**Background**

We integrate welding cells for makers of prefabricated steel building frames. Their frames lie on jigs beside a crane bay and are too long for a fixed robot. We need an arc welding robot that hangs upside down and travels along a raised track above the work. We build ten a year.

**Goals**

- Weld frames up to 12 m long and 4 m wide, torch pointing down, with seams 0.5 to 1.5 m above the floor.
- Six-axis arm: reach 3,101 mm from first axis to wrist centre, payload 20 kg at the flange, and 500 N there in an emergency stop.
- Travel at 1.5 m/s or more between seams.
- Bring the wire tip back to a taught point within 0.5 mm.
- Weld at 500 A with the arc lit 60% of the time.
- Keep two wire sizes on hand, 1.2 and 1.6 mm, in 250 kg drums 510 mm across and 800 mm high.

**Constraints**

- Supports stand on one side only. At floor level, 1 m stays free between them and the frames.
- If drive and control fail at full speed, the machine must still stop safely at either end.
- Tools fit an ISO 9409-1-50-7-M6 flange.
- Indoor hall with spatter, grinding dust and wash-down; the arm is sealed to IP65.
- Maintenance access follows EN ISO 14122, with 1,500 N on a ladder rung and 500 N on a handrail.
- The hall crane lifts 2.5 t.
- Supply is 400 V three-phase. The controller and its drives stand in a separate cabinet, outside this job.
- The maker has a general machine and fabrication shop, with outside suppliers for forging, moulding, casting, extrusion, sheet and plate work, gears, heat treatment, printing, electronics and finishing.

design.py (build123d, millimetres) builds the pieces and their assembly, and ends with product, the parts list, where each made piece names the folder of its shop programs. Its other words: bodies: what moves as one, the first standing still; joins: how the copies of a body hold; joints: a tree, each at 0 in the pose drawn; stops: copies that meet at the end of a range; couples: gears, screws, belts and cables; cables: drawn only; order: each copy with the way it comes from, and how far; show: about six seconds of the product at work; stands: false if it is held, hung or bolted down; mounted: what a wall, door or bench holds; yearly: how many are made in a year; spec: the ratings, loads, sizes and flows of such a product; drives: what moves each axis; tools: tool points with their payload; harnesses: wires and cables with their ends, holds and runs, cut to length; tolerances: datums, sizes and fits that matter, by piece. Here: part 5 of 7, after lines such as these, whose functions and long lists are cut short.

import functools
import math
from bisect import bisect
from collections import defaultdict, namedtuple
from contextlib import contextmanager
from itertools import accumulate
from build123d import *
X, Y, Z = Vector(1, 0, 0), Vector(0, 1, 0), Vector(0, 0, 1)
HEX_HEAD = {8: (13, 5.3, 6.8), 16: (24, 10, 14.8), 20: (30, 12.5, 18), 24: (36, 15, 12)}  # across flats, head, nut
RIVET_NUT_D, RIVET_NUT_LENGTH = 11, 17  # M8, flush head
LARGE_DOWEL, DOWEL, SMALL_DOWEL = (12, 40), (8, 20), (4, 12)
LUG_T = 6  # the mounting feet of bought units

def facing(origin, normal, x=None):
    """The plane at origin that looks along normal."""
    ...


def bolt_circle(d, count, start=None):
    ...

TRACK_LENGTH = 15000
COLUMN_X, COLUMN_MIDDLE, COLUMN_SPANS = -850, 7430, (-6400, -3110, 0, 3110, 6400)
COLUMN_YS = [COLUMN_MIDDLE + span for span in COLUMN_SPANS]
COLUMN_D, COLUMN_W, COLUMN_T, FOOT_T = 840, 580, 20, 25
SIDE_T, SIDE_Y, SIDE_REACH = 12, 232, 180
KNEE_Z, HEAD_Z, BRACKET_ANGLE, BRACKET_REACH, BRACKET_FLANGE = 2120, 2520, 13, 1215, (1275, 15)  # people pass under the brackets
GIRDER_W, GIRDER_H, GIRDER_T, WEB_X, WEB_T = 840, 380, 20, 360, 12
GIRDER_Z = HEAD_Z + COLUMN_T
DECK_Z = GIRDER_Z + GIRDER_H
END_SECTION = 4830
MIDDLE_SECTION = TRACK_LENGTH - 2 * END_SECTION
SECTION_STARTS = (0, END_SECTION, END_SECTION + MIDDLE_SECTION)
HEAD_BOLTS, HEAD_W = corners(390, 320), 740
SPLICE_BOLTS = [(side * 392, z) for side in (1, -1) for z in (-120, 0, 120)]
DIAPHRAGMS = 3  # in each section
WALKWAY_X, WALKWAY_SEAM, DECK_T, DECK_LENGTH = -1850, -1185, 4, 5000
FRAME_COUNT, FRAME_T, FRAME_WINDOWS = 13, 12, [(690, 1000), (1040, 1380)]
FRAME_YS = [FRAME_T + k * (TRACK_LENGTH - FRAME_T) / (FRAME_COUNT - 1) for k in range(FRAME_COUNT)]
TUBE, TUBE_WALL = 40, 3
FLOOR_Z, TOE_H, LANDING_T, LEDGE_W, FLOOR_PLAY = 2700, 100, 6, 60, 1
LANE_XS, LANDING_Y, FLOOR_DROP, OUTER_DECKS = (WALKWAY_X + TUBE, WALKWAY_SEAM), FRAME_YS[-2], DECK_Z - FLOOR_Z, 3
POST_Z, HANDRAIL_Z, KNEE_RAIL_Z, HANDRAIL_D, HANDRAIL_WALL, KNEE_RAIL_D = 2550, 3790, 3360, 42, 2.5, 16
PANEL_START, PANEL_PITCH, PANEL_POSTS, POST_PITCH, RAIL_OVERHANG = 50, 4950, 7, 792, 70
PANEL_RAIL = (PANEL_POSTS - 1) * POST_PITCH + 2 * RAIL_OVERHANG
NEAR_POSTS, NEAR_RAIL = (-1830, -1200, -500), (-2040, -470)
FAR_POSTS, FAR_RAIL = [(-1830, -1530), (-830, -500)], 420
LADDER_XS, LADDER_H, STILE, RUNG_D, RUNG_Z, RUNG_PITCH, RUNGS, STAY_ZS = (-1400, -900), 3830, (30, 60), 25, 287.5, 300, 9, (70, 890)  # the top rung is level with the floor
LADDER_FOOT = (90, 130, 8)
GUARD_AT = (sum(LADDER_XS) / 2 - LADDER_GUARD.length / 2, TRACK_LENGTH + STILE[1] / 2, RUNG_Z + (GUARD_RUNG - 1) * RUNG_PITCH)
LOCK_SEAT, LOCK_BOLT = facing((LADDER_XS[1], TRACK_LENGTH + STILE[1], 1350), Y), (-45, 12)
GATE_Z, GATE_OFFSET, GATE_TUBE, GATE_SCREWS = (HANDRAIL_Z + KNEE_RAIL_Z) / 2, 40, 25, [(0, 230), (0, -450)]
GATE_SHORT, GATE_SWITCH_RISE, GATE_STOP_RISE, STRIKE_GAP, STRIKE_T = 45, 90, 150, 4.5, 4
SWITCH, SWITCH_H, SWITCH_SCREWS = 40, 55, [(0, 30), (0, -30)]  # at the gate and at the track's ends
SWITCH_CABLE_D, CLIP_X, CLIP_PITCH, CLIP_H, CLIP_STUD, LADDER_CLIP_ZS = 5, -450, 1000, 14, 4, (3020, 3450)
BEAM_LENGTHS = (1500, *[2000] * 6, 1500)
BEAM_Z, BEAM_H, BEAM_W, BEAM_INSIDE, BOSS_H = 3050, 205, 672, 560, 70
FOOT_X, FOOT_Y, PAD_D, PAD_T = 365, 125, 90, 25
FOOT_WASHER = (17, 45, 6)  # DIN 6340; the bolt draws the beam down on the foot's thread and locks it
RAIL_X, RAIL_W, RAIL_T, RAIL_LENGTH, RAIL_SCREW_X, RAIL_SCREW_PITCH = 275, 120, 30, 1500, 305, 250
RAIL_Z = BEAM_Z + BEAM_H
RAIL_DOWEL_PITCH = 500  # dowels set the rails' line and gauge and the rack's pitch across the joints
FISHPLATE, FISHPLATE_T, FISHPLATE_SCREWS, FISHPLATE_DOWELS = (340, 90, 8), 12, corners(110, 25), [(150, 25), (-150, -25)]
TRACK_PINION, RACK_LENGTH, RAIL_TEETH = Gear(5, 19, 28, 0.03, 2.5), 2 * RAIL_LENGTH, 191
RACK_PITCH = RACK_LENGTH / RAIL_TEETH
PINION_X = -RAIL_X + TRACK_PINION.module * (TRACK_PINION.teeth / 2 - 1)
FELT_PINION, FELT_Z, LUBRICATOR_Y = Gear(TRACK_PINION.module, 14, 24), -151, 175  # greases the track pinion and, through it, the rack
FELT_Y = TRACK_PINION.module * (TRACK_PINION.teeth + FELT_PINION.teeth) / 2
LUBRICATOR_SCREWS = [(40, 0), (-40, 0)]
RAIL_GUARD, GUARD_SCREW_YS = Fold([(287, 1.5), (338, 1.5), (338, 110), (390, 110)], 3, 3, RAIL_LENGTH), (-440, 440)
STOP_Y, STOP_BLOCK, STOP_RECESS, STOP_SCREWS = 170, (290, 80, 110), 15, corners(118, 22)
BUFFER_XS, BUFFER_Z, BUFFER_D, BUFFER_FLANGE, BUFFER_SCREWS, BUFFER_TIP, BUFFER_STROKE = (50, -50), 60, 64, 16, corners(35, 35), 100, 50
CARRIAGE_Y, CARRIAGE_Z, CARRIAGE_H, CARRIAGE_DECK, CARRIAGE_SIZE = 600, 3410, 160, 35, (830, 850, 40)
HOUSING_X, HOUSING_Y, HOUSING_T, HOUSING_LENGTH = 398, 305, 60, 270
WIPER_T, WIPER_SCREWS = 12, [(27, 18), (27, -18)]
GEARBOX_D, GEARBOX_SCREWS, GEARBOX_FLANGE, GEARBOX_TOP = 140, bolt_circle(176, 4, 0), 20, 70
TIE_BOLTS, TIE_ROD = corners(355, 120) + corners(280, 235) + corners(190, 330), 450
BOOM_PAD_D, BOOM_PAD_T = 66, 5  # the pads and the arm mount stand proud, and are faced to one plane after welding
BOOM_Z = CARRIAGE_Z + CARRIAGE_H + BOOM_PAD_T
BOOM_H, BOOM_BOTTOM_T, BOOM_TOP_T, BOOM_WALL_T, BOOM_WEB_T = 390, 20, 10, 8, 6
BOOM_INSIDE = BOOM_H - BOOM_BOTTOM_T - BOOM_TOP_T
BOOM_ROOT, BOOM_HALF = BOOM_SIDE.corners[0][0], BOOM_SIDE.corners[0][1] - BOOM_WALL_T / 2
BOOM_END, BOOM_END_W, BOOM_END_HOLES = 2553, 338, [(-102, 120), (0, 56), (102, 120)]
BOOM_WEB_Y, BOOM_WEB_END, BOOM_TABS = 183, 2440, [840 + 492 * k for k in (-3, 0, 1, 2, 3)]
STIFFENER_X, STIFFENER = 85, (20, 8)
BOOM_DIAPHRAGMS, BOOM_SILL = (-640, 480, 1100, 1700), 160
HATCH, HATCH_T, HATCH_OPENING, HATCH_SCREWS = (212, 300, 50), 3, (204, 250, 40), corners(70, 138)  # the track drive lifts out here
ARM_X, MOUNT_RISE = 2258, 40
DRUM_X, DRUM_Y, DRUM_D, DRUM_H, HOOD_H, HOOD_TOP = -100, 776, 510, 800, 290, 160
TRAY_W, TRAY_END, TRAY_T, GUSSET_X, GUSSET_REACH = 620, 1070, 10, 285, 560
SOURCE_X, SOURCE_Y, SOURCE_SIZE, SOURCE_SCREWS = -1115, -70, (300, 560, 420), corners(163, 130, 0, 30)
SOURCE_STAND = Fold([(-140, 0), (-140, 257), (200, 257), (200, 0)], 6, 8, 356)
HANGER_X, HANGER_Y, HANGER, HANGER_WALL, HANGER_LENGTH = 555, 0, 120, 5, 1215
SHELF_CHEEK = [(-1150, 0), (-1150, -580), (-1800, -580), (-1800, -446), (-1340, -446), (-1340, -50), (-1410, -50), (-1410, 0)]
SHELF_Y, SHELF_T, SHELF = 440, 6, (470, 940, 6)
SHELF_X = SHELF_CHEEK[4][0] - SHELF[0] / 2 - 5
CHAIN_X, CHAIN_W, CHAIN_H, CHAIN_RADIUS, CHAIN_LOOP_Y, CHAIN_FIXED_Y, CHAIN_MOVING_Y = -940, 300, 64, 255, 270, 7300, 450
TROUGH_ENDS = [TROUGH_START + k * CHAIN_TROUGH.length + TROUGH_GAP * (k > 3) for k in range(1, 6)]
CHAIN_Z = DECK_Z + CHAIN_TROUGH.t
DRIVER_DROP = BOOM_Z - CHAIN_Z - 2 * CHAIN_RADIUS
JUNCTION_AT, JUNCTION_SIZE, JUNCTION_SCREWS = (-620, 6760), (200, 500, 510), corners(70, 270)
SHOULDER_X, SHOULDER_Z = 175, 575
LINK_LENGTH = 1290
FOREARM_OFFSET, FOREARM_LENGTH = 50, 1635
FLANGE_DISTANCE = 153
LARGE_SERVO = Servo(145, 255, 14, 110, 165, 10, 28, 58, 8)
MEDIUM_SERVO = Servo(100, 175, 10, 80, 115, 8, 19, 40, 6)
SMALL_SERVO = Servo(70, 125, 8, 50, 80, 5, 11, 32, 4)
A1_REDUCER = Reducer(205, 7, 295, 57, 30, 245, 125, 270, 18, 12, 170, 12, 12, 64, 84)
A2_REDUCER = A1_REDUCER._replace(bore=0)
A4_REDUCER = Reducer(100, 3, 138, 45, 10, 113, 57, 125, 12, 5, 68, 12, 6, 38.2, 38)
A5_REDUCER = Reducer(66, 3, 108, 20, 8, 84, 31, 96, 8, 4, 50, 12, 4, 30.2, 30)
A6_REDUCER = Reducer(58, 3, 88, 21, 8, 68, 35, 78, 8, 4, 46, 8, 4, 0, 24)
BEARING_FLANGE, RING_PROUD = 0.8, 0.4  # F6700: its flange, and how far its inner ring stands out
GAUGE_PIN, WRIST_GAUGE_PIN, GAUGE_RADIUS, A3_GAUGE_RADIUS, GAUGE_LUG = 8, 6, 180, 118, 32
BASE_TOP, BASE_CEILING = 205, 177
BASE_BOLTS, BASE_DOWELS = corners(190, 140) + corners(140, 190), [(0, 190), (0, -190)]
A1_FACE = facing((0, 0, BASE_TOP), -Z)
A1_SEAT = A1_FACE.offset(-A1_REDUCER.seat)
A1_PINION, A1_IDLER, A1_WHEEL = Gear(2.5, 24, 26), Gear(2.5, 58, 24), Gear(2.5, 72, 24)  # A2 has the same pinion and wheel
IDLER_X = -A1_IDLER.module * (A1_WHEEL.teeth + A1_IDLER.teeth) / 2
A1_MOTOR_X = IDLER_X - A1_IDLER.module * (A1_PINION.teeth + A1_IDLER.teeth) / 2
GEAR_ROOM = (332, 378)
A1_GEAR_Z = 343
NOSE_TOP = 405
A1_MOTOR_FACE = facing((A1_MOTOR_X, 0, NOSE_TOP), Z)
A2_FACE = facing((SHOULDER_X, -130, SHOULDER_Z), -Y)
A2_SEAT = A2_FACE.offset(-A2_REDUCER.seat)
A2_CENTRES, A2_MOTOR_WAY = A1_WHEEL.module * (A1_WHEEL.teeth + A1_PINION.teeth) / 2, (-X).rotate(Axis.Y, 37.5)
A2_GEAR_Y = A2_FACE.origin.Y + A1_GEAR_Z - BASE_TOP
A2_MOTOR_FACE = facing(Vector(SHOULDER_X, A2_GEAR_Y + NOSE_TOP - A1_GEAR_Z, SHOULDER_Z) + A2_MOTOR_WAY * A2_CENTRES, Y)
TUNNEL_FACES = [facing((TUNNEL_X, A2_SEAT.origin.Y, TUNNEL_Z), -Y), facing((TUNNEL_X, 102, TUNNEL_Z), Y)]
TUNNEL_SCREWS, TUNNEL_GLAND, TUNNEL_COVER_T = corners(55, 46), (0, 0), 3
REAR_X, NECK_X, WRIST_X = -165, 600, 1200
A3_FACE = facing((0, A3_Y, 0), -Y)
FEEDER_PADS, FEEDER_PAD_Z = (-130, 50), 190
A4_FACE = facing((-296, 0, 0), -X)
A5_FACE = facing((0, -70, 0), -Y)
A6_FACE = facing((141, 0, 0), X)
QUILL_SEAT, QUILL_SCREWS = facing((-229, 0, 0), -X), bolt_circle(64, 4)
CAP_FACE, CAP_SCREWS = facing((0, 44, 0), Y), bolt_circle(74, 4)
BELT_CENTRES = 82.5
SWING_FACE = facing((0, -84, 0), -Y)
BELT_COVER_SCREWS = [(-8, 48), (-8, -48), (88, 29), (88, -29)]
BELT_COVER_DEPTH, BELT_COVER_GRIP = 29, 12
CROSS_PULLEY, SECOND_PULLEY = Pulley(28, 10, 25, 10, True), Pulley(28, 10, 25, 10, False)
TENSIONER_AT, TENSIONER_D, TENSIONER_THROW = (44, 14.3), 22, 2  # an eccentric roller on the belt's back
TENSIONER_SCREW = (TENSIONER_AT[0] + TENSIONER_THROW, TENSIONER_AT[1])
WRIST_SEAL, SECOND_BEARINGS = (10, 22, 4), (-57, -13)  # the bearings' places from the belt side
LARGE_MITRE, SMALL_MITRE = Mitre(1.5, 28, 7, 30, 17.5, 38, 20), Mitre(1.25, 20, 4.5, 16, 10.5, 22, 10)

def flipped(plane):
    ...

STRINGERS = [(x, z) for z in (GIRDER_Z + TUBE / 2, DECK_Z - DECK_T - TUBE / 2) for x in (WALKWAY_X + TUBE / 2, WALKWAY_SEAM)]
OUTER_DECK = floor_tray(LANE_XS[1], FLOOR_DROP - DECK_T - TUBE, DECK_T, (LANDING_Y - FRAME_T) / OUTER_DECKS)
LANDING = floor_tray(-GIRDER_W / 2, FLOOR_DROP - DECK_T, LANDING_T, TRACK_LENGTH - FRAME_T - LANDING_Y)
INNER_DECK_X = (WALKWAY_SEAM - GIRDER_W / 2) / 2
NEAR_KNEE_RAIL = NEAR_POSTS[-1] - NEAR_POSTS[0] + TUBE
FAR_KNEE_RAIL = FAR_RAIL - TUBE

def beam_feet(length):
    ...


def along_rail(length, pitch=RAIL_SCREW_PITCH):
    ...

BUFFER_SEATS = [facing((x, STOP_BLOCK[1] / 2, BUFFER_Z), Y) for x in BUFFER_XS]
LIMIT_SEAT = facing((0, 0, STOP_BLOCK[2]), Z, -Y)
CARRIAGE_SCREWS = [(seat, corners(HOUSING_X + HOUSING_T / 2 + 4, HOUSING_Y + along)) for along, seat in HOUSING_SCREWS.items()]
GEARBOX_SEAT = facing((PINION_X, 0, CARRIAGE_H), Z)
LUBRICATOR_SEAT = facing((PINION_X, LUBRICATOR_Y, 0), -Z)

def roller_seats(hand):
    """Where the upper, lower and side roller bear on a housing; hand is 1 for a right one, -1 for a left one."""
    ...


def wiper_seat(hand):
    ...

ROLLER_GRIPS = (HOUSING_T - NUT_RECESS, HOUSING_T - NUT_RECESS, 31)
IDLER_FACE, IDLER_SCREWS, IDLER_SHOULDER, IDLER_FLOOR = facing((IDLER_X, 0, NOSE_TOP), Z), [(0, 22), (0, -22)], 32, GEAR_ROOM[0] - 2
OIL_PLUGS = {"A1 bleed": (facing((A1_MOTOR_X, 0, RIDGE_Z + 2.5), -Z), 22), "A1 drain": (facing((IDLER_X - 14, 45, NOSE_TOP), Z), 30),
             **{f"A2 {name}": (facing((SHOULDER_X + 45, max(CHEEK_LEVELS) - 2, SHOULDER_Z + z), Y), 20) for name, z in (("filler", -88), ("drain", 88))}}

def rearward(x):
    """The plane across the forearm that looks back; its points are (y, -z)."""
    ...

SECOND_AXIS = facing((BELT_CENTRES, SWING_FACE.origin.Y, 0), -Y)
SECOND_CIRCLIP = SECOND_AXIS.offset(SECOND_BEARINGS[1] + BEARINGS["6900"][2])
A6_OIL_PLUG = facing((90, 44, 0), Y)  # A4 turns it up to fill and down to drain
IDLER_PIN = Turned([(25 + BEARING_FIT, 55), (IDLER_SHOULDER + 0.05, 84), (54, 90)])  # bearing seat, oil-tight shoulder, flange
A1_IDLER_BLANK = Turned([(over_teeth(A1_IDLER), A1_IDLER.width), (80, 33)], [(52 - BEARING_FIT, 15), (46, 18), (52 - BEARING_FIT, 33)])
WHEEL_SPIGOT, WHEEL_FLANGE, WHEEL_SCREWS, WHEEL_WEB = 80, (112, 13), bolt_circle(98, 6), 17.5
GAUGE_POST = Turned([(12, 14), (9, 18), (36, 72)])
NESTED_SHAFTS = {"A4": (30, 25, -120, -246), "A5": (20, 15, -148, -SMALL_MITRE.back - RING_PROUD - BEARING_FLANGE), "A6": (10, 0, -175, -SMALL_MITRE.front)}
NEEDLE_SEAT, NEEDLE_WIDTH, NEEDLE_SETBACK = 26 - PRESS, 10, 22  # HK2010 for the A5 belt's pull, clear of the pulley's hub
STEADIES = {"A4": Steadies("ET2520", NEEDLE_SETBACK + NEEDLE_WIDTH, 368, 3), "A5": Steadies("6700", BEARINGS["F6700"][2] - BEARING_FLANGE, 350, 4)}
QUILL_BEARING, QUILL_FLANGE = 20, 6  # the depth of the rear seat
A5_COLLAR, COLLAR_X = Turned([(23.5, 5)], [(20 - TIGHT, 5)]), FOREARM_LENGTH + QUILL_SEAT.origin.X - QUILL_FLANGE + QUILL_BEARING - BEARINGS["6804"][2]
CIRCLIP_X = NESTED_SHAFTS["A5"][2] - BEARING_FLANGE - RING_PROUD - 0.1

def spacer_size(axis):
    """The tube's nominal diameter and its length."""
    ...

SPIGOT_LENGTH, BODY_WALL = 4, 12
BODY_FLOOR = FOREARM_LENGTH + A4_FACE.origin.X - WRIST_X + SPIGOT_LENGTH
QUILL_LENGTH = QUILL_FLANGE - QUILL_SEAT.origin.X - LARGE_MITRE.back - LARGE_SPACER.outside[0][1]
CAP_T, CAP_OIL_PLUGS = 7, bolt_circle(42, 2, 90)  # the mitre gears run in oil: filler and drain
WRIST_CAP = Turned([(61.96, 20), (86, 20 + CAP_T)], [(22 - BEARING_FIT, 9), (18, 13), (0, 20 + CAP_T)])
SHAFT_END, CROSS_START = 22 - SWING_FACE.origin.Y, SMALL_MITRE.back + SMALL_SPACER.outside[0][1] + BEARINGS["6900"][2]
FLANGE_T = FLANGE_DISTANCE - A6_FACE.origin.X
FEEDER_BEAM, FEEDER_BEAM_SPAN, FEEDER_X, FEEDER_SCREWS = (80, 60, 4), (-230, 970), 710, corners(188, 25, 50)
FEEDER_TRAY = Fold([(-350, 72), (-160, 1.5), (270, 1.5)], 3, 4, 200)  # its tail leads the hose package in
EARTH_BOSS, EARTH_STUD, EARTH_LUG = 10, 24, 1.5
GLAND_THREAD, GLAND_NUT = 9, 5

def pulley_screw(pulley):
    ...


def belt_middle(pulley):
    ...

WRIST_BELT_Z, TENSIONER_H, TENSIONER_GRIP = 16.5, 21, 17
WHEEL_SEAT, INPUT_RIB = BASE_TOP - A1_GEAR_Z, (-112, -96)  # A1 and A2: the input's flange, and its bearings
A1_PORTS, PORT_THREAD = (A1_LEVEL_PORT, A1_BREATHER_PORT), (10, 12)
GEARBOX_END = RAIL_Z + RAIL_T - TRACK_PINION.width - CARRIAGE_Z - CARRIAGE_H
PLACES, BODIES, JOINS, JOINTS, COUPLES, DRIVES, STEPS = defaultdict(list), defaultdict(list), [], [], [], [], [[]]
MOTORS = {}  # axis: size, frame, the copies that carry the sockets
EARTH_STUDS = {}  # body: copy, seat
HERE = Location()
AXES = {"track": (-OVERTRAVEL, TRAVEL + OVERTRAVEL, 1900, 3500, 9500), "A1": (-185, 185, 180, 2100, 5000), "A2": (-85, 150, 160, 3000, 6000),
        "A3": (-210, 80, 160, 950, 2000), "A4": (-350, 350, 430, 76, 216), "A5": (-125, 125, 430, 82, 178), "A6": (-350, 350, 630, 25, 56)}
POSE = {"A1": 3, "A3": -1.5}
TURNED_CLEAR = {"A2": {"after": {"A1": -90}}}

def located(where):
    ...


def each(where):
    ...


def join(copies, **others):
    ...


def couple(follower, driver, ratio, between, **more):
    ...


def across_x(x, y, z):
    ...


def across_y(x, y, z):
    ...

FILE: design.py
class Body:
    """What moves as one, with the frame in which its pieces are placed."""

    def __init__(self, name, frame=HERE):
        self.name, self.frame = name, frame

    def at(self, where):
        return Body(self.name, self.frame * located(where))

    def point(self, *at):
        return [round(v, 4) for v in (self.frame * Pos(Vector(*at))).position]

    def way(self, *move):
        return [round(v, 6) for v in (self.frame * Pos(Vector(*move))).position - self.frame.position]

    def joint(self, name, axis, moves=None, kind="hinge", **more):
        """A joint along the normal of the plane axis; gives the body that it moves."""
        limits = {"range": [end - POSE.get(name, 0) for end in AXES[name][:2]]} if name in AXES else more
        JOINTS.append({"name": name, "type": kind, "on": self.name, "moves": moves or name, "at": self.point(axis.origin), "axis": self.way(axis.z_dir), **limits, **TURNED_CLEAR.get(name, {})})
        return Body(moves or name, self.frame)

    def place(self, piece, where=HERE, **joins):
        first = len(PLACES[piece])
        PLACES[piece] += [self.frame * located(w) for w in each(where)]
        copies = [f"{piece}-{k + 1}" for k in range(first, len(PLACES[piece]))]
        BODIES[self.name] += copies
        join(copies, **joins)
        return copies

    def bring(self, copies, *moves, **more):
        """One step; the moves lead from the copies' place outward."""
        if len(moves) == 1:
            more |= {"from": self.way(moves[0].normalized()), "travel": round(moves[0].length)}
        elif moves:
            more["path"] = [self.way(move) for move in moves]
        STEPS[-1].append({"put": copies, **more})
        return copies

    def put(self, piece, where=HERE, *moves, **joins):
        return self.bring(self.place(piece, where, **joins), *moves)

    def put_in_row(self, piece, where, move, **joins):
        """Copies that touch end to end go in by turns."""
        copies = self.place(piece, where, **joins)
        for first in (0, 1):
            self.bring(copies[first::2], move)
        return copies

    @contextmanager
    def group(self, name, *moves):
        STEPS.append([])
        yield
        steps = STEPS.pop()
        STEPS[-1].append({"group": name, "steps": steps})
        self.bring([f"@{name}"], *moves)

    def screws(self, d, length, seats, points, kind="Screw", reach=10, aside=lambda x, y: None):
        """aside gives the way from which a screw is laid into its recess."""
        face, sides = each(seats)[0], defaultdict(list)
        for x, y in points:
            sides[aside(x, y)] += [seat.location * Pos(x, y) for seat in each(seats)]
        for side, where in sides.items():
            self.put(f"{kind} M{d}x{length}", where, face.z_dir * (length + reach), *([face.x_dir * side[0] + face.y_dir * side[1]] if side else []))

    def bolts_and_nuts(self, d, length, grip, seats, points, kind="Bolt", **way):
        self.screws(d, length, seats, points, kind, **way)
        self.put(f"Nut M{d}", [seat.location * Pos(x, y, -grip - HEX_HEAD[d][2]) for seat in seats for x, y in points], seats[0].z_dir * -length)

    def pin_pair(self, pins, places, move, seat):
        self.bring([copy for pin, where in zip(pins, places) for copy in self.place(pin, where, press=seat)], move)

    def rivet_nuts(self, seat, points, wall):
        self.put("Rivet nut", [seat.location * Pos(x, y, -RIVET_NUT_LENGTH) for x, y in points], seat.z_dir * 30, crimp=wall)

    def earth_stud(self, seat, reach=30):
        self.put("Earth stud", seat, seat.z_dir * reach)
        self.put("Nut M8", seat.offset(EARTH_BOSS + EARTH_LUG), seat.z_dir * reach)
        EARTH_STUDS[self] = f"Earth stud-{len(PLACES['Earth stud'])}", seat

    def bearing(self, kind, shaft, where, *moves, journal=None, **seat):
        """A ball bearing with its outer ring on this body; without a journal that it is pressed on, the shaft is a sliding fit and draws out."""
        self.bring(self.place(f"Bearing {kind} outer ring", where, **seat) + shaft.place(f"Bearing {kind} inner ring", where, **({"press": journal} if journal else {})), *moves)

    def motor(self, axis, size, rotor, flange):
        stator, brake, resolver = (self.place(f"{size} motor {piece}", flange)[0] for piece in ("stator", "brake", "resolver"))
        shaft = rotor.place(f"{size} motor rotor", flange)[0]
        MOTORS[axis] = (SERVOS[size], self.at(flange), brake, resolver)
        DRIVES.append({"joint": axis, "by": [stator, shaft], "brake": True, **dict(zip(("speed", "rated", "peak"), AXES[axis][2:])), **CARRIED.get(axis, {})})
        return [shaft, stator, brake, resolver]

    def motor_screws(self, size, flange, length):
        servo = SERVOS[size]
        self.screws(servo.screw, length, flipped(flange.offset(-servo.flange)), bolt_circle(servo.circle, 4), reach=servo.length)

    def case_screws(self, reducer, face, length):
        self.screws(reducer.screw, length, face.offset(reducer.flange_t - reducer.seat), bolt_circle(reducer.circle, reducer.count))

    def output_screws(self, reducer, seat, length, reach=10):
        self.screws(reducer.output_screw, length, seat, bolt_circle(reducer.output_circle, reducer.output_count), reach=reach)

    def clamp_screw(self, d, length, hub, seat):
        self.screws(d, length, Plane(hub.location * seat.location), [(0, 0)])

    def pulley(self, piece, pulley, hub, shaft, move):
        copies = self.put(piece, hub, move, clamp=[shaft])
        self.clamp_screw(4, 12, hub, pulley_screw(pulley))
        return copies


SERVOS = {"Large": LARGE_SERVO, "Medium": MEDIUM_SERVO, "Small": SMALL_SERVO}
# The A5 motor also turns with A4, and the A6 motor with A4 and A5; the controller makes up for it. One such joint is named
CARRIED = {"A5": {"with": "A4"}, "A6": {"with": "A4"}}

FRAME = Body("frame")
CARRIAGE = FRAME.joint("track", facing((0, CARRIAGE_Y, RAIL_Z + RAIL_T / 2), Y), "carriage", "slide").at(Pos(0, CARRIAGE_Y, CARRIAGE_Z))
BOOM = CARRIAGE.at(Pos(0, 0, BOOM_Z - CARRIAGE_Z))
BASE = BOOM.at(Pos(ARM_X, 0, -BOOM_PAD_T) * Rot(0, 180, 0))
TURRET = BASE.joint("A1", flipped(A1_FACE), "rotating column").at(Rot(0, 0, POSE["A1"]))
LINK = TURRET.joint("A2", flipped(A2_FACE), "link arm").at(Pos(SHOULDER_X, 0, SHOULDER_Z))
ELBOW = LINK.at(Pos(0, 0, LINK_LENGTH))
FOREARM = ELBOW.joint("A3", flipped(A3_FACE), "forearm").at(Rot(0, POSE["A3"], 0))
FOREARM_END = FOREARM.at(Pos(FOREARM_LENGTH, 0, FOREARM_OFFSET))
WRIST = FOREARM_END.joint("A4", flipped(A4_FACE), "wrist")
SWING = WRIST.joint("A5", flipped(A5_FACE), "swing frame")
FLANGE = SWING.joint("A6", A6_FACE, "flange")
TOOL = FLANGE.at(Pos(FLANGE_DISTANCE, 0, 0))
TORCH = TOOL.at(Rot(180, 0, 0))
TRAY = FOREARM.at(Pos(FEEDER_X, 0, FEEDER_PAD_Z + FEEDER_BEAM[1]))
FEEDER = TRAY.at(Pos(0, 0, FEEDER_TRAY.t))
HALF_TURN = Rot(0, 0, 180)
END_STOPS = [FRAME.at(Pos(0, STOP_Y, RAIL_Z - STOP_RECESS)), FRAME.at(Pos(0, TRACK_LENGTH - STOP_Y, RAIL_Z - STOP_RECESS) * HALF_TURN)]
GATE_SEAT, GATE_SWITCH_SEAT = (across_y(x, TRACK_LENGTH, GATE_Z + rise) for x, rise in zip(LADDER_XS, (0, GATE_SWITCH_RISE)))

DECK_CLIPS = [facing((CLIP_X, y, DECK_Z), Z, Y) for y in range(CLIP_PITCH // 2, TRACK_LENGTH, CLIP_PITCH)]
NEAR_CLIPS, FAR_CLIPS = ([at for at in DECK_CLIPS if (at.origin.Y - JUNCTION_AT[1]) * way > 0][::way] for way in (-1, 1))  # from the junction box outward
LADDER_CLIPS = [facing((LADDER_XS[1], TRACK_LENGTH, z), -Y, Z) for z in LADDER_CLIP_ZS]


@contextmanager
def plugged_rail(piece, start, length):
    """A handrail whose ends are plugged once its posts are welded on."""
    rail = FRAME.put(piece, start)
    yield rail
    for end in (flipped(start), start.offset(length)):
        FRAME.put("Handrail plug", end, end.z_dir * 20, press=rail)


def erect_columns():
    def on_columns(*where):
        return [Pos(COLUMN_X, y, 0) * located(w) for y in COLUMN_YS for w in where]

    cheeks = on_columns(across_y(0, SIDE_Y, 0), across_y(0, SIDE_T - SIDE_Y, 0))
    feet = FRAME.put("Column foot", on_columns(HERE))
    fronts = FRAME.put("Column front", on_columns(across_x(-COLUMN_T, 0, 0)), Z * 50, weld=feet)
    FRAME.put("Column web", on_columns(across_y(0, COLUMN_T / 2, 0)), X * -COLUMN_D, weld=fronts)
    FRAME.put("Column back", on_columns(across_x(-COLUMN_D, 0, 0)), X * -50, weld=feet)
    sides = FRAME.put("Column side", cheeks, Z * HEAD_Z, weld=feet)
    webs = FRAME.put("Bracket web", cheeks, X * 50, weld=sides)
    for piece, where, move in (("Bracket flange", Pos(0, 0, KNEE_Z) * Rot(0, -BRACKET_ANGLE, 0) * Pos(0, 0, -BRACKET_FLANGE[1]), X * 400),
                               ("Bracket tip", across_x(BRACKET_REACH, 0, 0), Z * 150), ("Column head", Pos(-COLUMN_X, 0, HEAD_Z), Z * 50)):
        plates = FRAME.put(piece, on_columns(where), move)
        join(webs, weld=plates)
    for piece in ("Column front", "Column back", "Column head"):
        join(sides, weld=[f"{piece}-{k + 1}" for k in range(len(COLUMN_YS))])


def section_at(y):
    return bisect(SECTION_STARTS, y) - 1


def erect_girder():
    middle, tops, rear_webs = GIRDER_Z + GIRDER_H / 2, [], []
    for name, kind, start, length, plates in (("near", "end", SECTION_STARTS[0], END_SECTION, ("end", "splice")), ("middle", "middle", SECTION_STARTS[1], MIDDLE_SECTION, ("splice", "splice")),
                                              ("far", "end", SECTION_STARTS[2], END_SECTION, ("splice", "end"))):
        section = FRAME.at(Pos(0, start, 0))
        with section.group(f"{name} girder section", Z * 400):
            bottom = section.put(f"Girder {name} bottom", Pos(0, 0, GIRDER_Z))
            section.put("Girder diaphragm", [across_y(0, length * (k + 1) / (DIAPHRAGMS + 1), middle) for k in range(DIAPHRAGMS)], Z * 50, weld=bottom)
            webs = section.put(f"Girder {kind} web", [across_x(x, length / 2, middle) for x in (WEB_X - WEB_T, -WEB_X)], Z * 400, weld=bottom)
            tops += section.put(f"Girder {kind} top", Pos(0, 0, DECK_Z - GIRDER_T), Z * 50)
            join(webs, weld=tops[-1:])
            rear_webs += webs[1:]
            for plate, y, way in zip(plates, (GIRDER_T, length), (-1, 1)):
                join(webs + bottom + tops[-1:], weld=section.put(f"Girder {plate} plate", across_y(0, y, middle), Y * 50 * way))
    FRAME.bolts_and_nuts(20, 65, GIRDER_T + COLUMN_T, [facing((0, y, GIRDER_Z + GIRDER_T), Z) for y in COLUMN_YS], HEAD_BOLTS, aside=lambda x, y: (math.copysign(200, x), 0))
    FRAME.bolts_and_nuts(16, 60, 2 * GIRDER_T, [across_y(0, y - GIRDER_T, middle) for y in SECTION_STARTS[1:]], SPLICE_BOLTS)
    erect_walkway(rear_webs, tops)
    lay_track(tops)


def erect_walkway(webs, tops):
    first, *inner, last = (across_y(WALKWAY_X, y, GIRDER_Z) for y in FRAME_YS)
    frames = [*FRAME.put("Walkway end frame", first, X * -100, weld=["Girder end plate-1"]),
              *FRAME.put("Walkway frame", inner, X * -100, weld=[webs[section_at(y)] for y in FRAME_YS[1:-1]]),
              *FRAME.put("Ladder frame", last, X * -100, weld=["Girder end plate-2"])]
    ends = [FRAME_T + (k + 1) * OUTER_DECK.length for k in range(OUTER_DECKS)]
    outer = FRAME.put_in_row("Outer deck", [across_y(0, y, FLOOR_Z) for y in ends], Z * 250)
    join(frames[:-1], weld=[outer[bisect(ends, y - FRAME_T)] for y in FRAME_YS[:-1]])
    join(frames[-2:], weld=FRAME.put("Landing", across_y(0, LANDING_Y + LANDING.length, FLOOR_Z), Z * 250))
    bays = range(DECK_LENGTH // 2, TRACK_LENGTH, DECK_LENGTH)
    under = [frames[bisect(FRAME_YS, y) - 1] for y in bays]
    stringers = [FRAME.place("Stringer", [across_y(x, y + DECK_LENGTH / 2, z) for y in bays], weld=under) for x, z in STRINGERS[:-1]]
    x, z = STRINGERS[-1]
    stringers.append(FRAME.place("Stringer", [across_y(x, y + DECK_LENGTH / 2, z) for y in bays[:-1]], weld=under[:-1]) + FRAME.place("Short stringer", across_y(x, LANDING_Y, z), weld=under[-1:]))
    for bay, move in ((1, Y * -2 * DECK_LENGTH), (0, Y * -DECK_LENGTH), (2, Y * DECK_LENGTH)):
        FRAME.bring([row[bay] for row in stringers], move)
    *near, far = (Pos(INNER_DECK_X, y, DECK_Z - DECK_T) for y in bays)
    decks = FRAME.put_in_row("Inner deck", near, Z * 50, weld=under[:-1]) + FRAME.put("Far inner deck", far, Z * 50, weld=under[-1:])
    for plates, edges in ((outer, stringers[3]), (decks, stringers[3]), (decks, tops)):
        join(plates, weld=edges)
    FRAME.put("Cable clip", NEAR_CLIPS, Z * 30)
    FRAME.put("Twin cable clip", FAR_CLIPS, Z * 30)
    troughs = FRAME.put_in_row("Chain trough", [across_y(CHAIN_X, y, DECK_Z) for y in TROUGH_ENDS], Z * 150, weld=decks)
    FRAME.put_in_row("Chain glide", [across_y(CHAIN_X, y, CHAIN_Z) for y in TROUGH_ENDS[3:]], Z * 150, weld=troughs[3:])

    x = WALKWAY_X - TUBE / 2
    for panel, rail in enumerate(("Side", "Side", "Last")):
        start = PANEL_START + panel * PANEL_PITCH
        with FRAME.group(f"railing panel {panel + 1}", X * -100), plugged_rail(f"{rail} handrail", facing((x, start, HANDRAIL_Z), Y), PANEL_RAIL) as handrail:
            posts = [start + RAIL_OVERHANG + k * POST_PITCH for k in range(PANEL_POSTS)]
            posts = [copy for y in posts for copy in FRAME.place("Far post" if y > COLUMN_YS[-1] else "Side post", Pos(x, y, POST_Z), weld=[stringers[2][y // DECK_LENGTH]])]
            join(FRAME.bring(posts, Z * -50), weld=handrail)
            join(posts, weld=FRAME.put(f"{rail} knee rail", facing((x, start + RAIL_OVERHANG - TUBE / 2, KNEE_RAIL_Z), Y), Y * -PANEL_RAIL))
    for k, (end, xs, middle, handrail, knee_rail) in enumerate([("Near", NEAR_POSTS, sum(NEAR_RAIL) / 2, NEAR_RAIL[1] - NEAR_RAIL[0], NEAR_KNEE_RAIL),
                                                                *(("Far", xs, sum(xs) / 2, FAR_RAIL, FAR_KNEE_RAIL) for xs in FAR_POSTS)]):
        y, way, frame = (TRACK_LENGTH + TUBE / 2, 1, frames[-1:]) if k else (-TUBE / 2, -1, frames[:1])
        with FRAME.group(f"end railing {k + 1}", Y * 100 * way), plugged_rail(f"{end} handrail", across_x(middle - handrail / 2, y, HANDRAIL_Z), handrail) as rail:
            posts = FRAME.put(f"{end} post", [Pos(x, y, POST_Z) * Rot(0, 0, 90) for x in xs], Z * -50, weld=rail)
            join(posts, weld=FRAME.put(f"{end} knee rail", across_x((xs[0] + xs[-1] - knee_rail) / 2, y, KNEE_RAIL_Z), X * -handrail))
        join(posts, weld=frame)

    y = TRACK_LENGTH + STILE[1] / 2
    with FRAME.group("ladder", Y * 100):
        stiles = FRAME.place("Ladder stile", [Pos(x, y, LADDER_FOOT[2]) for x in LADDER_XS], weld=frames[-1:])
        FRAME.bring(stiles[:1])
        rungs = FRAME.put("Ladder rung", [across_x(LADDER_XS[0] + STILE[0] / 2, y, RUNG_Z + k * RUNG_PITCH) for k in range(RUNGS)], X * 50, weld=stiles[:1])
        join(rungs, weld=FRAME.bring(stiles[1:], X * 50))
        join(FRAME.put("Ladder stay", [across_y(x, TRACK_LENGTH, z) for x in LADDER_XS for z in STAY_ZS], Y * -50, weld=stiles), weld=[f"Column side-{2 * len(COLUMN_YS) - 1}"])
        feet = FRAME.put("Ladder foot", [Pos(x, y, 0) for x in LADDER_XS], Y * 150, weld=stiles)
        join(feet, weld=FRAME.put("Guard sill", Pos(sum(LADDER_XS) / 2, y, 0), Y * 150))
    FRAME.put("Cable clip", LADDER_CLIPS, Y * -30)
    FRAME.rivet_nuts(GATE_SEAT, GATE_SCREWS, stiles[:1])
    FRAME.rivet_nuts(GATE_SWITCH_SEAT, SWITCH_SCREWS, stiles[1:])
    FRAME.put("Safety switch", GATE_SWITCH_SEAT, Y * -50)
    FRAME.screws(8, 22, GATE_SWITCH_SEAT.offset(LUG_T), SWITCH_SCREWS)
    pivot = GATE_SEAT.offset(GATE_OFFSET).origin
    FRAME.bring(FRAME.place("Gate hinge", Pos(pivot)) + FRAME.joint("gate", facing(pivot, -Z), range=[0, 90], holds_by="hand").place("Gate leaf", Pos(pivot)), Y * -50)
    FRAME.screws(8, 22, GATE_SEAT.offset(LUG_T), GATE_SCREWS)
    FRAME.put("Ladder guard", across_x(*GUARD_AT), Z * 50, Y * 200, rests=["Guard sill-1"])
    FRAME.rivet_nuts(LOCK_SEAT, SWITCH_SCREWS, stiles[1:])
    FRAME.put("Ladder lock", LOCK_SEAT, Y * 50)
    FRAME.screws(8, 22, LOCK_SEAT.offset(LUG_T), SWITCH_SCREWS)


def lay_track(tops):
    ends = [0, *accumulate(BEAM_LENGTHS)]
    feet = [[(x, start + length / 2 + y) for x, y in beam_feet(length)] for start, length in zip(ends, BEAM_LENGTHS)]
    all_feet, level = sum(feet, []), DECK_Z + PAD_T
    FRAME.put("Levelling pad", [Pos(x, y, DECK_Z) for x, y in all_feet], Z * 50, weld=[tops[section_at(y)] for _, y in all_feet])
    beams = []
    for k, (start, length) in enumerate(zip(ends, BEAM_LENGTHS)):
        with FRAME.group(f"track module {k + 1}", Z * 400):
            beams += FRAME.put("Track end beam" if length == BEAM_LENGTHS[0] else "Track beam", Pos(0, start + length / 2, BEAM_Z) * (HALF_TURN if k else HERE))
            FRAME.put("Levelling foot", [Pos(x, y, level) for x, y in feet[k]], Z * -100)
    FRAME.put("Foot washer", [Pos(x, y, BEAM_Z + BOSS_H) for x, y in all_feet], Z * 150)
    FRAME.screws(16, 200, Plane.XY.offset(BEAM_Z + BOSS_H + FOOT_WASHER[2]), all_feet, "Bolt")

    def pin(dowels):
        FRAME.put("Large dowel", [Pos(at) for at in dowels], Z * 60, press=[beams[bisect(ends, y) - 1] for _, y, _ in dowels])

    pin([(x, end + y, RAIL_Z + FISHPLATE_T - LARGE_DOWEL[1]) for end in ends[1:-1] for x, y in FISHPLATE_DOWELS])
    FRAME.put("Fishplate", [Pos(0, y, RAIL_Z) for y in ends[1:-1]], Z * 50)
    FRAME.screws(10, 30, [facing((0, y, RAIL_Z + FISHPLATE_T), Z) for y in ends[1:-1]], FISHPLATE_SCREWS)
    middles = range(RAIL_LENGTH // 2, TRACK_LENGTH, RAIL_LENGTH)
    for piece, length, turn in (("Plain rail", RAIL_LENGTH, HERE), ("Toothed rail", RACK_LENGTH, HALF_TURN)):
        FRAME.put_in_row(piece, [Pos(0, y, RAIL_Z) * turn * Pos(RAIL_X, 0) for y in range(length // 2, TRACK_LENGTH, length)], Z * 200)
    FRAME.screws(16, 60, Plane.XY.offset(RAIL_Z + RAIL_T), [(side * RAIL_SCREW_X, TRACK_LENGTH / 2 + y) for side in (1, -1) for y in along_rail(TRACK_LENGTH)])
    # Once the rails are lined up and screwed down, their dowel holes are reamed through rail and beam together
    pin([(side * RAIL_SCREW_X, TRACK_LENGTH / 2 + y, RAIL_Z - LARGE_DOWEL[1] / 2) for side in (1, -1) for y in along_rail(TRACK_LENGTH, RAIL_DOWEL_PITCH)])
    for turn in (HERE, HALF_TURN):
        FRAME.put_in_row("Rail guard", [Pos(0, y, RAIL_Z) * turn * across_y(0, RAIL_LENGTH / 2, RAIL_T).location for y in middles], Z * 200)
    FRAME.screws(8, 12, Plane.XY.offset(RAIL_Z + RAIL_T + RAIL_GUARD.t), [(side * RAIL_SCREW_X, middle + y) for side in (1, -1) for middle in middles for y in GUARD_SCREW_YS], reach=120)
    for stop in END_STOPS:
        with stop.group(f"end stop {END_STOPS.index(stop) + 1}", Z * 200):
            stop.put("Stop block")
            for seat in BUFFER_SEATS:
                stop.bring(stop.place("Buffer", seat) + stop.place("Buffer plunger", seat), Y * 120)
                stop.screws(10, 30, seat.offset(BUFFER_FLANGE), BUFFER_SCREWS)
            stop.put("Safety switch", LIMIT_SEAT, Z * 30)
            stop.screws(8, 16, LIMIT_SEAT.offset(LUG_T), SWITCH_SCREWS, reach=SWITCH_H)
        stop.screws(20, 150, Plane.XY.offset(STOP_BLOCK[2]), STOP_SCREWS)


def fit_carriage():
    degrees_a_mm = 360 / (TRACK_PINION.teeth * RACK_PITCH)
    pinion_turn, felt_ratio, felt_axis = (CARRIAGE_Y - TRACK_LENGTH / 2) * degrees_a_mm, -TRACK_PINION.teeth / FELT_PINION.teeth, facing((PINION_X, FELT_Y, FELT_Z), Z)
    with CARRIAGE.group("carriage", Z * 500):
        CARRIAGE.put("Carriage")
        felt = CARRIAGE.joint("felt pinion", felt_axis).place("Felt pinion", felt_axis.location * Rot(0, 0, 180 / FELT_PINION.teeth - 90 + (pinion_turn - 90) * felt_ratio))
        CARRIAGE.bring(CARRIAGE.place("Lubricator", Pos(LUBRICATOR_SEAT.origin)) + felt, Z * -50)
        CARRIAGE.screws(6, 16, LUBRICATOR_SEAT.offset(LUG_T), LUBRICATOR_SCREWS)
    for side, rail, turn in (("front", "Plain rail-1", HERE), ("rear", "Toothed rail-1", HALF_TURN)):
        for hand, name in ((1, "Right"), (-1, "Left")):
            housing = CARRIAGE.at(turn * across_x(HOUSING_X, hand * HOUSING_Y, 0).location)
            with housing.group(f"{side} {name.lower()} rollers", Z * 100):
                housing.put(f"{name} roller housing")
                for which, seat, grip in zip(("upper", "lower", "side"), roller_seats(hand), ROLLER_GRIPS):
                    roller = housing.joint(f"{side} {name.lower()} {which} roller", seat)
                    copies = roller.place("Roller", seat) + housing.place("Roller stud", seat)
                    housing.bring(copies, seat.z_dir * 55, *[Z * 80] * (which == "side"))
                    housing.put("Thin nut M24", flipped(seat.offset(-grip)), seat.z_dir * -40)
                    couple(roller.name, "track", None, [copies[0], rail], friction=True)
                housing.put("Rail wiper", wiper_seat(hand), X * 30 * hand)
                housing.screws(6, 20, wiper_seat(hand).offset(WIPER_T), WIPER_SCREWS)
    for seat, points in CARRIAGE_SCREWS:
        CARRIAGE.screws(16, seat + 25, Plane.XY.offset(seat), points, reach=CARRIAGE_H)

    drive, flange = CARRIAGE.at(GEARBOX_SEAT), facing((0, 0, GEARBOX_TOP), -Z)
    output = drive.joint("track pinion", Plane.XY).at(Rot(0, 0, pinion_turn))
    rotor = drive.joint("track rotor", Plane.XY)
    with drive.group("track gearbox", Z * 400):
        shaft, sun = output.place("Gearbox output"), rotor.place("Gearbox sun")
        drive.bring(drive.place("Gearbox case") + shaft)
        pinion = output.put("Track pinion", Pos(0, 0, GEARBOX_END), Z * -70, press=shaft)
    drive.screws(12, 40, Plane.XY.offset(GEARBOX_FLANGE), GEARBOX_SCREWS, reach=GEARBOX_TOP)
    with drive.group("track motor", Z * 200):
        join(sun, press=drive.bring(drive.motor("track", "Large", rotor, flange))[:1])
        drive.bring(sun, Z * -70)
    drive.motor_screws("Large", flange, 30)
    couple("track pinion", "track", degrees_a_mm, pinion + ["Toothed rail-1"])  # pinion and rollers run on all the rails in turn
    couple("track rotor", "track pinion", 10, sun + shaft, unit=True)
    couple("felt pinion", "track pinion", felt_ratio, felt + pinion)


DRUM_SIDES = {"Near": Pos(DRUM_X, 0, BOOM_BOTTOM_T) * HALF_TURN, "Far": Pos(DRUM_X, 0, BOOM_BOTTOM_T)}
HANGER_AT = Pos(HANGER_X, HANGER_Y, -HANGER_LENGTH)


def fit_boom():
    floor, middle, ceiling = BOOM_BOTTOM_T, BOOM_BOTTOM_T + BOOM_INSIDE / 2, BOOM_H - BOOM_TOP_T
    with BOOM.group("boom", Z * 1700):
        bottom = BOOM.put("Boom bottom")
        mount = BOOM.put("Arm mount", Pos(ARM_X, 0, -BOOM_PAD_T), Z * 50, weld=bottom)
        BOOM.put("Boom pad", [Pos(x, y, -BOOM_PAD_T) for x, y in TIE_BOLTS], Z * -50, weld=bottom)
        BOOM.put("Tie tube", [Pos(x, y, floor) for x, y in TIE_BOLTS], Z * 50, weld=bottom)
        BOOM.put("Boom diaphragm", [across_x(x - BOOM_WEB_T / 2, 0, middle) for x in BOOM_DIAPHRAGMS], Z * 400, weld=bottom)
        webs = BOOM.put("Boom web", [across_y(0, side * BOOM_WEB_Y + BOOM_WEB_T / 2, floor) for side in (1, -1)], Z * 400, weld=bottom)
        walls = BOOM.put("Boom root", across_x(BOOM_ROOT, 0, middle), X * -50, weld=bottom)
        sides = BOOM.put("Boom side", [Pos(0, 0, ceiling) * Rot(180, 0, 0), Pos(0, 0, floor)], Z * 400, weld=bottom)
        walls = walls + BOOM.put("Boom end", across_x(BOOM_END, 0, middle), X * 50, weld=bottom)
        top = BOOM.put("Boom top", Pos(0, 0, ceiling), Z * 50)
        join(sides + walls + webs, weld=top)
        join(webs, weld=mount)
        for way, side in zip((-1, 1), sides):
            BOOM.put("Boom stiffener", Pos(STIFFENER_X, way * (BOOM_HALF + BOOM_WALL_T + STIFFENER[1] / 2), floor), Y * 50 * way, weld=[side])
        for (name, where), side in zip(DRUM_SIDES.items(), sides):
            bay = BOOM.at(where)
            tray = bay.put("Drum tray", Pos(0, 0, -TRAY_T) * Rot(0, 0, 90), Y * 50, weld=bottom)
            join(bay.put("Tray gusset", [across_x(x - TRAY_T / 2, BOOM_HALF + BOOM_WALL_T, 0) for x in (GUSSET_X, -GUSSET_X)], Y * 700, weld=tray), weld=[side])
        BOOM.put("Source stand", across_x(SOURCE_X - SOURCE_STAND.length / 2, SOURCE_Y, BOOM_H), Z * 50, weld=top)
        post = BOOM.put("Cleaner post", HANGER_AT, Z * -50, weld=bottom)
        BOOM.put("Catch tray", HANGER_AT * across_x(HANGER / 2, 0, 10).location, X * 50, weld=post)
        cheeks = BOOM.put("Shelf cheek", [across_y(0, side * SHELF_Y + SHELF_T / 2, 0) for side in (1, -1)], Z * -50, weld=bottom)
        join(cheeks, weld=BOOM.put("Shelf", Pos(SHELF_X, 0, SHELF_CHEEK[3][1]), X * -500))
        BOOM.put("Chain driver", across_x(CHAIN_X - CHAIN_W / 2, CHAIN_MOVING_Y - CARRIAGE_Y, -DRIVER_DROP), Z * -50, weld=bottom)
    BOOM.put("Tie rod", [Pos(x, y, TIE_ROD - BOOM_PAD_T - 32) for x, y in TIE_BOLTS], Z * (TIE_ROD + 10))
    BOOM.put("Tie rod nut", [Pos(x, y, BOOM_H) for x, y in TIE_BOLTS], Z * 50)
    BOOM.put("Drive hatch", Pos(PINION_X, 0, BOOM_H), Z * 50)
    BOOM.screws(8, 12, facing((PINION_X, 0, BOOM_H + HATCH_T), Z), HATCH_SCREWS)
    BOOM.put("Large dowel", [Pos(ARM_X + x, y, -BOOM_PAD_T - LARGE_DOWEL[1] / 2) for x, y in BASE_DOWELS], Z * -50, press=mount)


def fit_wheel(axis, body, seat):
    wheel = body.put(f"{axis} wheel", seat, seat.z_dir * 80)
    body.screws(6, 30, seat.offset(WHEEL_WEB), WHEEL_SCREWS)
    return wheel


def build_rotating_column():
    column = TURRET.put("Rotating column")
    wheel, idler, a1_rotor = (TURRET.joint(name, facing((x, 0, A1_GEAR_Z), Z)) for name, x in (("A1 input", 0), ("A1 idler", IDLER_X), ("A1 rotor", A1_MOTOR_X)))
    TURRET.put("Cable tube seal", facing((0, 0, GEAR_ROOM[1] + 8.5), -Z), Z * -140, press=column)
    TURRET.put("Idler sleeve", Pos(IDLER_X, 0, IDLER_FLOOR), Z * 100)
    with TURRET.group("idler", X * -IDLER_X, Z * -130):
        gear = idler.put("A1 idler", Pos(IDLER_X, 0, A1_GEAR_Z) * Rot(0, 0, 180 / A1_IDLER.teeth))
        lip, upper = (Pos(IDLER_X, 0, A1_GEAR_Z + z) for _, z in A1_IDLER_BLANK.inside[:2])
        idler.bearing("6205", TURRET, Pos(IDLER_X, 0, A1_GEAR_Z), Z * -40, press=gear, journal=["Idler pin-1"])
        TURRET.put("Idler spacer", lip, Z * 40)
        idler.bearing("6205", TURRET, upper, Z * 40, press=gear, journal=["Idler pin-1"])
    tip = IDLER_FACE.offset(-IDLER_PIN.outside[1][1])
    TURRET.put("Idler pin", tip, Z * 100, press=column)
    TURRET.screws(6, 16, tip.offset(IDLER_PIN.outside[-1][1]), IDLER_SCREWS)
    TURRET.put("Large O-ring", A1_SEAT, Z * -20)
    with TURRET.group("A1 reducer", Z * -140):
        carrier, sleeve = BASE.place("A1 reducer carrier", A1_FACE), wheel.place("A1 reducer input", A1_FACE)
        TURRET.bring(TURRET.place("A1 reducer case", A1_FACE) + carrier + sleeve)
        BASE.put("Cable tube", Pos(0, 0, BASE_TOP), Z * -200, press=carrier)
        centre = fit_wheel("A1", wheel, Plane.XY.offset(A1_GEAR_Z))
    TURRET.case_screws(A1_REDUCER, A1_FACE, 50)
    for plug, port in zip(("Oil plug", "Breather plug"), A1_PORTS):
        TURRET.at(A1_FACE).put(plug, port, port.z_dir * 60)
    flange = facing(A1_MOTOR_FACE.origin, -Z, Y)
    TURRET.put("Motor O-ring", A1_MOTOR_FACE, Z * 100)
    with TURRET.group("A1 motor", Z * 100):
        shaft = TURRET.bring(TURRET.motor("A1", "Large", a1_rotor, flange))[:1]
        pinion = a1_rotor.put("A1 pinion", facing((A1_MOTOR_X, 0, A1_GEAR_Z - 1), Z, Y), Z * -70, press=shaft)
    TURRET.motor_screws("Large", flange, 30)
    couple("A1 input", "A1", -46, sleeve + carrier, unit=True)
    couple("A1 idler", "A1 input", -A1_WHEEL.teeth / A1_IDLER.teeth, gear + centre)
    couple("A1 rotor", "A1 idler", -A1_IDLER.teeth / A1_PINION.teeth, pinion + gear)

    wheel_seat, flange = facing((SHOULDER_X, A2_GEAR_Y, SHOULDER_Z), Y, A2_MOTOR_WAY), facing(A2_MOTOR_FACE.origin, -Y, -X)
    wheel, a2_rotor = TURRET.joint("A2 input", wheel_seat), TURRET.joint("A2 rotor", A2_MOTOR_FACE)
    TURRET.put("Large O-ring", A2_SEAT, Y * -120)
    with TURRET.group("A2 reducer", Y * -200):
        carrier, sleeve = LINK.place("A2 reducer carrier", across_y(0, A2_FACE.origin.Y, 0)), wheel.place("A2 reducer input", flipped(wheel_seat.offset(WHEEL_SEAT)))
        TURRET.bring(TURRET.place("A2 reducer case", A2_FACE) + carrier + sleeve)
        centre = fit_wheel("A2", wheel, wheel_seat)
    TURRET.case_screws(A2_REDUCER, A2_FACE, 50)
    TURRET.put("Motor O-ring", A2_MOTOR_FACE, Y * 100)
    with TURRET.group("A2 motor", Y * 130):
        shaft = TURRET.bring(TURRET.motor("A2", "Large", a2_rotor, flange))[:1]
        pinion = a2_rotor.put("A2 pinion", flipped(flange.offset(NOSE_TOP - A1_GEAR_Z + 1)), Y * -70, press=shaft)
    TURRET.motor_screws("Large", flange, 30)
    couple("A2 input", "A2", 57, sleeve + carrier, unit=True)
    couple("A2 rotor", "A2 input", -A1_WHEEL.teeth / A1_PINION.teeth, pinion + centre)
    for seat, _ in OIL_PLUGS.values():
        TURRET.put("Oil plug", seat, seat.z_dir * 280)
    TURRET.put("Gauge post", A2_SEAT.location * Pos(-GAUGE_RADIUS, 0, -GAUGE_POST.outside[1][1]), Y * -120)
    for face, gland in zip(TUNNEL_FACES, ("Arm gland", "Motor gland")):
        with TURRET.group(f"{gland.lower()} plate", face.z_dir * 200):
            TURRET.put("Cable plate", face)
            TURRET.put(gland, face.location * Pos(*TUNNEL_GLAND, TUNNEL_COVER_T), face.z_dir * 20)
            TURRET.put("Gland nut", face.location * Pos(*TUNNEL_GLAND, -GLAND_NUT), face.z_dir * -20)
        TURRET.screws(8, 12, face.offset(TUNNEL_COVER_T), TUNNEL_SCREWS, reach=100)


def mitre_seats(apex, first, second, mitre):
    """The places of two mitre gears in mesh; first and second lead from the apex along their shafts."""
    return facing(apex, first, second), facing(apex, second, first).location * Rot(0, 0, 180 / mitre.teeth)


def on_forearm(x, y=0, normal=X, x_dir=None):
    """A plane across the three nested shafts in the wrist's frame, x from A3."""
    return facing((x - FOREARM_LENGTH, y, 0), normal, x_dir)


def fill_tube(axis, tube, inner):
    """Spacers and steadies go in by turns from the front; gives the plane on which the stack ends."""
    bearing, start, pitch, count = STEADIES[axis]
    for k in range(count + 1):
        x = NESTED_SHAFTS[axis][2] + start + k * pitch
        end, way_in = on_forearm(x + spacer_size(axis)[1]), X * (FOREARM_LENGTH + NESTED_SHAFTS[axis][3] + 20 - x)
        tube.put(f"{axis} spacer", on_forearm(x), way_in)
        if k < count:
            tube.bearing(bearing, inner, end, way_in - X * (pitch - 10))
    return end

def build_wrist(a4_shaft, a5_shaft, a6_shaft):
    a5_input, cross = WRIST.joint("A5 input", A5_FACE), WRIST.joint("cross shaft", CAP_FACE)
    second, a6_input = SWING.joint("second shaft", SECOND_AXIS), SWING.joint("A6 input", A6_FACE)
    a5_gears, cross_gears = mitre_seats((0, 0, 0), -X, -Y, LARGE_MITRE), mitre_seats((0, 0, 0), -X, Y, SMALL_MITRE)
    a6_gears = mitre_seats((BELT_CENTRES, 0, 0), -Y, X, SMALL_MITRE)
    rear, front = ({axis: shaft[k] for axis, shaft in NESTED_SHAFTS.items()} for k in (2, 3))
    mouth = flipped(QUILL_SEAT.offset(QUILL_FLANGE))

    housing = WRIST.put("Wrist housing")
    with WRIST.group("inner shafts", X * -260):
        quill = WRIST.put("Quill", mouth)
        WRIST.bearing("6804", a5_shaft, flipped(mouth.offset(QUILL_BEARING)), X * -30, press=quill)
        with WRIST.group("A5 shaft", X * -230):
            tube = a5_shaft.put("A5 shaft", on_forearm(rear["A5"]))
            a5_shaft.put("A5 collar", on_forearm(COLLAR_X, normal=-X), X * 230, press=tube)
        a5_shaft.put("Quill sleeve", mouth.offset(QUILL_BEARING), X * 200)
        WRIST.bearing("6804", a5_shaft, flipped(mouth.offset(QUILL_LENGTH)), X * 30, press=quill)
        a5_shaft.put("Large spacer", rearward(-LARGE_MITRE.back), X * 30)
        a5_pinion = a5_shaft.put("Large mitre gear", a5_gears[0], X * 30, press=tube)
        WRIST.put("Quill seal", mouth, X * -1600, press=quill)
        a5_shaft.bearing("F6700", a6_shaft, on_forearm(rear["A5"] - BEARING_FLANGE), X * -20)
        a5_shaft.put("Rod seal", fill_tube("A5", a5_shaft, a6_shaft), X * 30, press=tube)
        a5_shaft.bearing("F6700", a6_shaft, rearward(front["A5"] + BEARING_FLANGE), X * 20)
        rod = a6_shaft.put("A6 shaft", on_forearm(rear["A6"]), X * -1800)
        a6_shaft.put("Small circlip", on_forearm(CIRCLIP_X, normal=-X), X * -40)
        a6_pinion = a6_shaft.put("Small mitre gear", cross_gears[0], X * 30, press=rod)
    WRIST.screws(4, 16, flipped(mouth), QUILL_SCREWS, reach=30)
    with WRIST.group("A5 reducer", Y * -60):
        output, sleeve = SWING.place("A5 reducer output", A5_FACE), a5_input.place("A5 wave generator", A5_FACE)
        WRIST.bring(WRIST.place("A5 reducer case", A5_FACE) + output + sleeve)
        a5_wheel = a5_input.put("Large mitre gear", a5_gears[1], Y * 30, press=sleeve)
    WRIST.case_screws(A5_REDUCER, A5_FACE, 16)
    couple("A5 input", "A5", 80, sleeve + output, unit=True)
    couple("A5 shaft", "A5 input", -1, a5_pinion + a5_wheel)
    with WRIST.group("cross shaft", Y * 170):
        end = across_y(0, CROSS_START, 0)
        shaft = cross.put("Cross shaft", end)
        cross_wheel = cross.put("Small mitre gear", cross_gears[1], Y * 30, press=shaft)
        cross.put("Small spacer", facing(Y * SMALL_MITRE.back, Y), Y * 20)
        WRIST.bearing("6900", cross, end, Y * 20, press=["Wrist cap-1"], journal=shaft)
        WRIST.put("Wrist cap", CAP_FACE.offset(-WRIST_CAP.outside[0][1]), Y * 20)
    WRIST.screws(4, 10, CAP_FACE.offset(CAP_T - 4), CAP_SCREWS)
    WRIST.put("Oil plug", [CAP_FACE.location * Pos(x, y, CAP_T) for x, y in CAP_OIL_PLUGS], Y * 20)

    with SWING.group("swing frame", Y * -130):
        frame = SWING.put("Swing frame")
        SWING.bearing("6900", cross, A5_FACE, Y * 20, press=frame, journal=shaft)
        SWING.bearing("6900", second, SECOND_AXIS.offset(SECOND_BEARINGS[0]), Y * -70, press=frame, journal=["Second shaft-1"])
        shaft = second.put("Second shaft", across_y(BELT_CENTRES, -SMALL_MITRE.front, 0), Y * -90)
        SWING.bearing("6900", second, SECOND_AXIS.offset(SECOND_BEARINGS[1]), Y * -50, press=frame, journal=shaft)
        SWING.put("Bore circlip", SECOND_CIRCLIP, Y * -40)
        SWING.put("Wrist seal", [flipped(SWING_FACE), flipped(SECOND_AXIS)], Y * -40, press=frame)
        second.put("Small spacer", across_y(BELT_CENTRES, -SMALL_MITRE.back, 0), Y * 18, X * 70)
        second_wheel = second.put("Small mitre gear", a6_gears[0], Y * 13, X * 70, press=shaft)
        SWING.put("Oil plug", A6_OIL_PLUG, Y * 20)
        with SWING.group("A6 reducer", X * 50):
            output, sleeve = FLANGE.place("A6 reducer output", A6_FACE), a6_input.place("A6 wave generator", A6_FACE)
            SWING.bring(SWING.place("A6 reducer case", A6_FACE) + output + sleeve)
            a6_wheel = a6_input.put("Small mitre gear", a6_gears[1], X * -30, press=sleeve)
        SWING.case_screws(A6_REDUCER, A6_FACE, 16)
        FLANGE.put("Tool flange", A6_FACE.offset(-2), X * 20)
        FLANGE.output_screws(A6_REDUCER, A6_FACE.offset(FLANGE_T - 5), 16)
    SWING.output_screws(A5_REDUCER, SWING_FACE.offset(-A5_REDUCER.output_screw), 18)
    belt_plane, tensioner = SWING_FACE.offset(WRIST_BELT_Z), Plane(SWING_FACE.location * Pos(TENSIONER_AT))
    pulleys = cross.pulley("Wrist pulley", CROSS_PULLEY, belt_plane.offset(-belt_middle(CROSS_PULLEY)), "Cross shaft-1", Y * -30)
    belt = SWING.put("Wrist belt", belt_plane, Y * -20)
    pulleys = pulleys + second.pulley("Second pulley", SECOND_PULLEY, SECOND_AXIS.offset(WRIST_BELT_Z - belt_middle(SECOND_PULLEY)), "Second shaft-1", Y * -30)
    roller = SWING.joint("tensioner", tensioner).place("Tensioner roller", tensioner)
    SWING.bring(SWING.place("Tensioner hub", tensioner) + roller, Y * -30)
    SWING.screws(5, 25, SWING_FACE.offset(TENSIONER_GRIP), [TENSIONER_SCREW])
    SWING.put("Belt cover", SWING_FACE, Y * -40)
    SWING.screws(4, 20, SWING_FACE.offset(BELT_COVER_GRIP), BELT_COVER_SCREWS, reach=20)
    couple("A6 input", "A6", -50, sleeve + output, unit=True)
    couple("second shaft", "A6 input", -1, second_wheel + a6_wheel)
    couple("cross shaft", "second shaft", None, pulleys, belt=belt[0])
    couple("tensioner", "second shaft", None, roller + pulleys[1:], belt=belt[0], crossed=True)
    couple("A6 shaft", "cross shaft", -1, a6_pinion + cross_wheel)

    with WRIST.group("A4 reducer", X * -1600):
        output, sleeve = FOREARM_END.place("A4 reducer output", A4_FACE), a4_shaft.place("A4 wave generator", A4_FACE)
        WRIST.bring(WRIST.place("A4 reducer case", A4_FACE) + output + sleeve)
        tube = a4_shaft.put("A4 shaft", on_forearm(rear["A4"]), X * -60, press=sleeve)
        a4_shaft.put("Large needle bearing", on_forearm(rear["A4"] + NEEDLE_SETBACK), X * -90, press=tube)
        a4_shaft.put("A4 stop ring", fill_tube("A4", a4_shaft, a5_shaft), X * 30, press=tube)
    WRIST.case_screws(A4_REDUCER, A4_FACE, 20)
    FOREARM_END.put("Wrist body", on_forearm(WRIST_X - SPIGOT_LENGTH), X * -1600)
    FOREARM_END.output_screws(A4_REDUCER, A4_FACE.offset(BODY_WALL), 22, BODY_FLOOR)
    couple("A4 shaft", "A4", -51, sleeve + ["A4 reducer case-1"], unit=True)


def from_corner(x, y):
    return math.copysign(60, x), math.copysign(60, y)
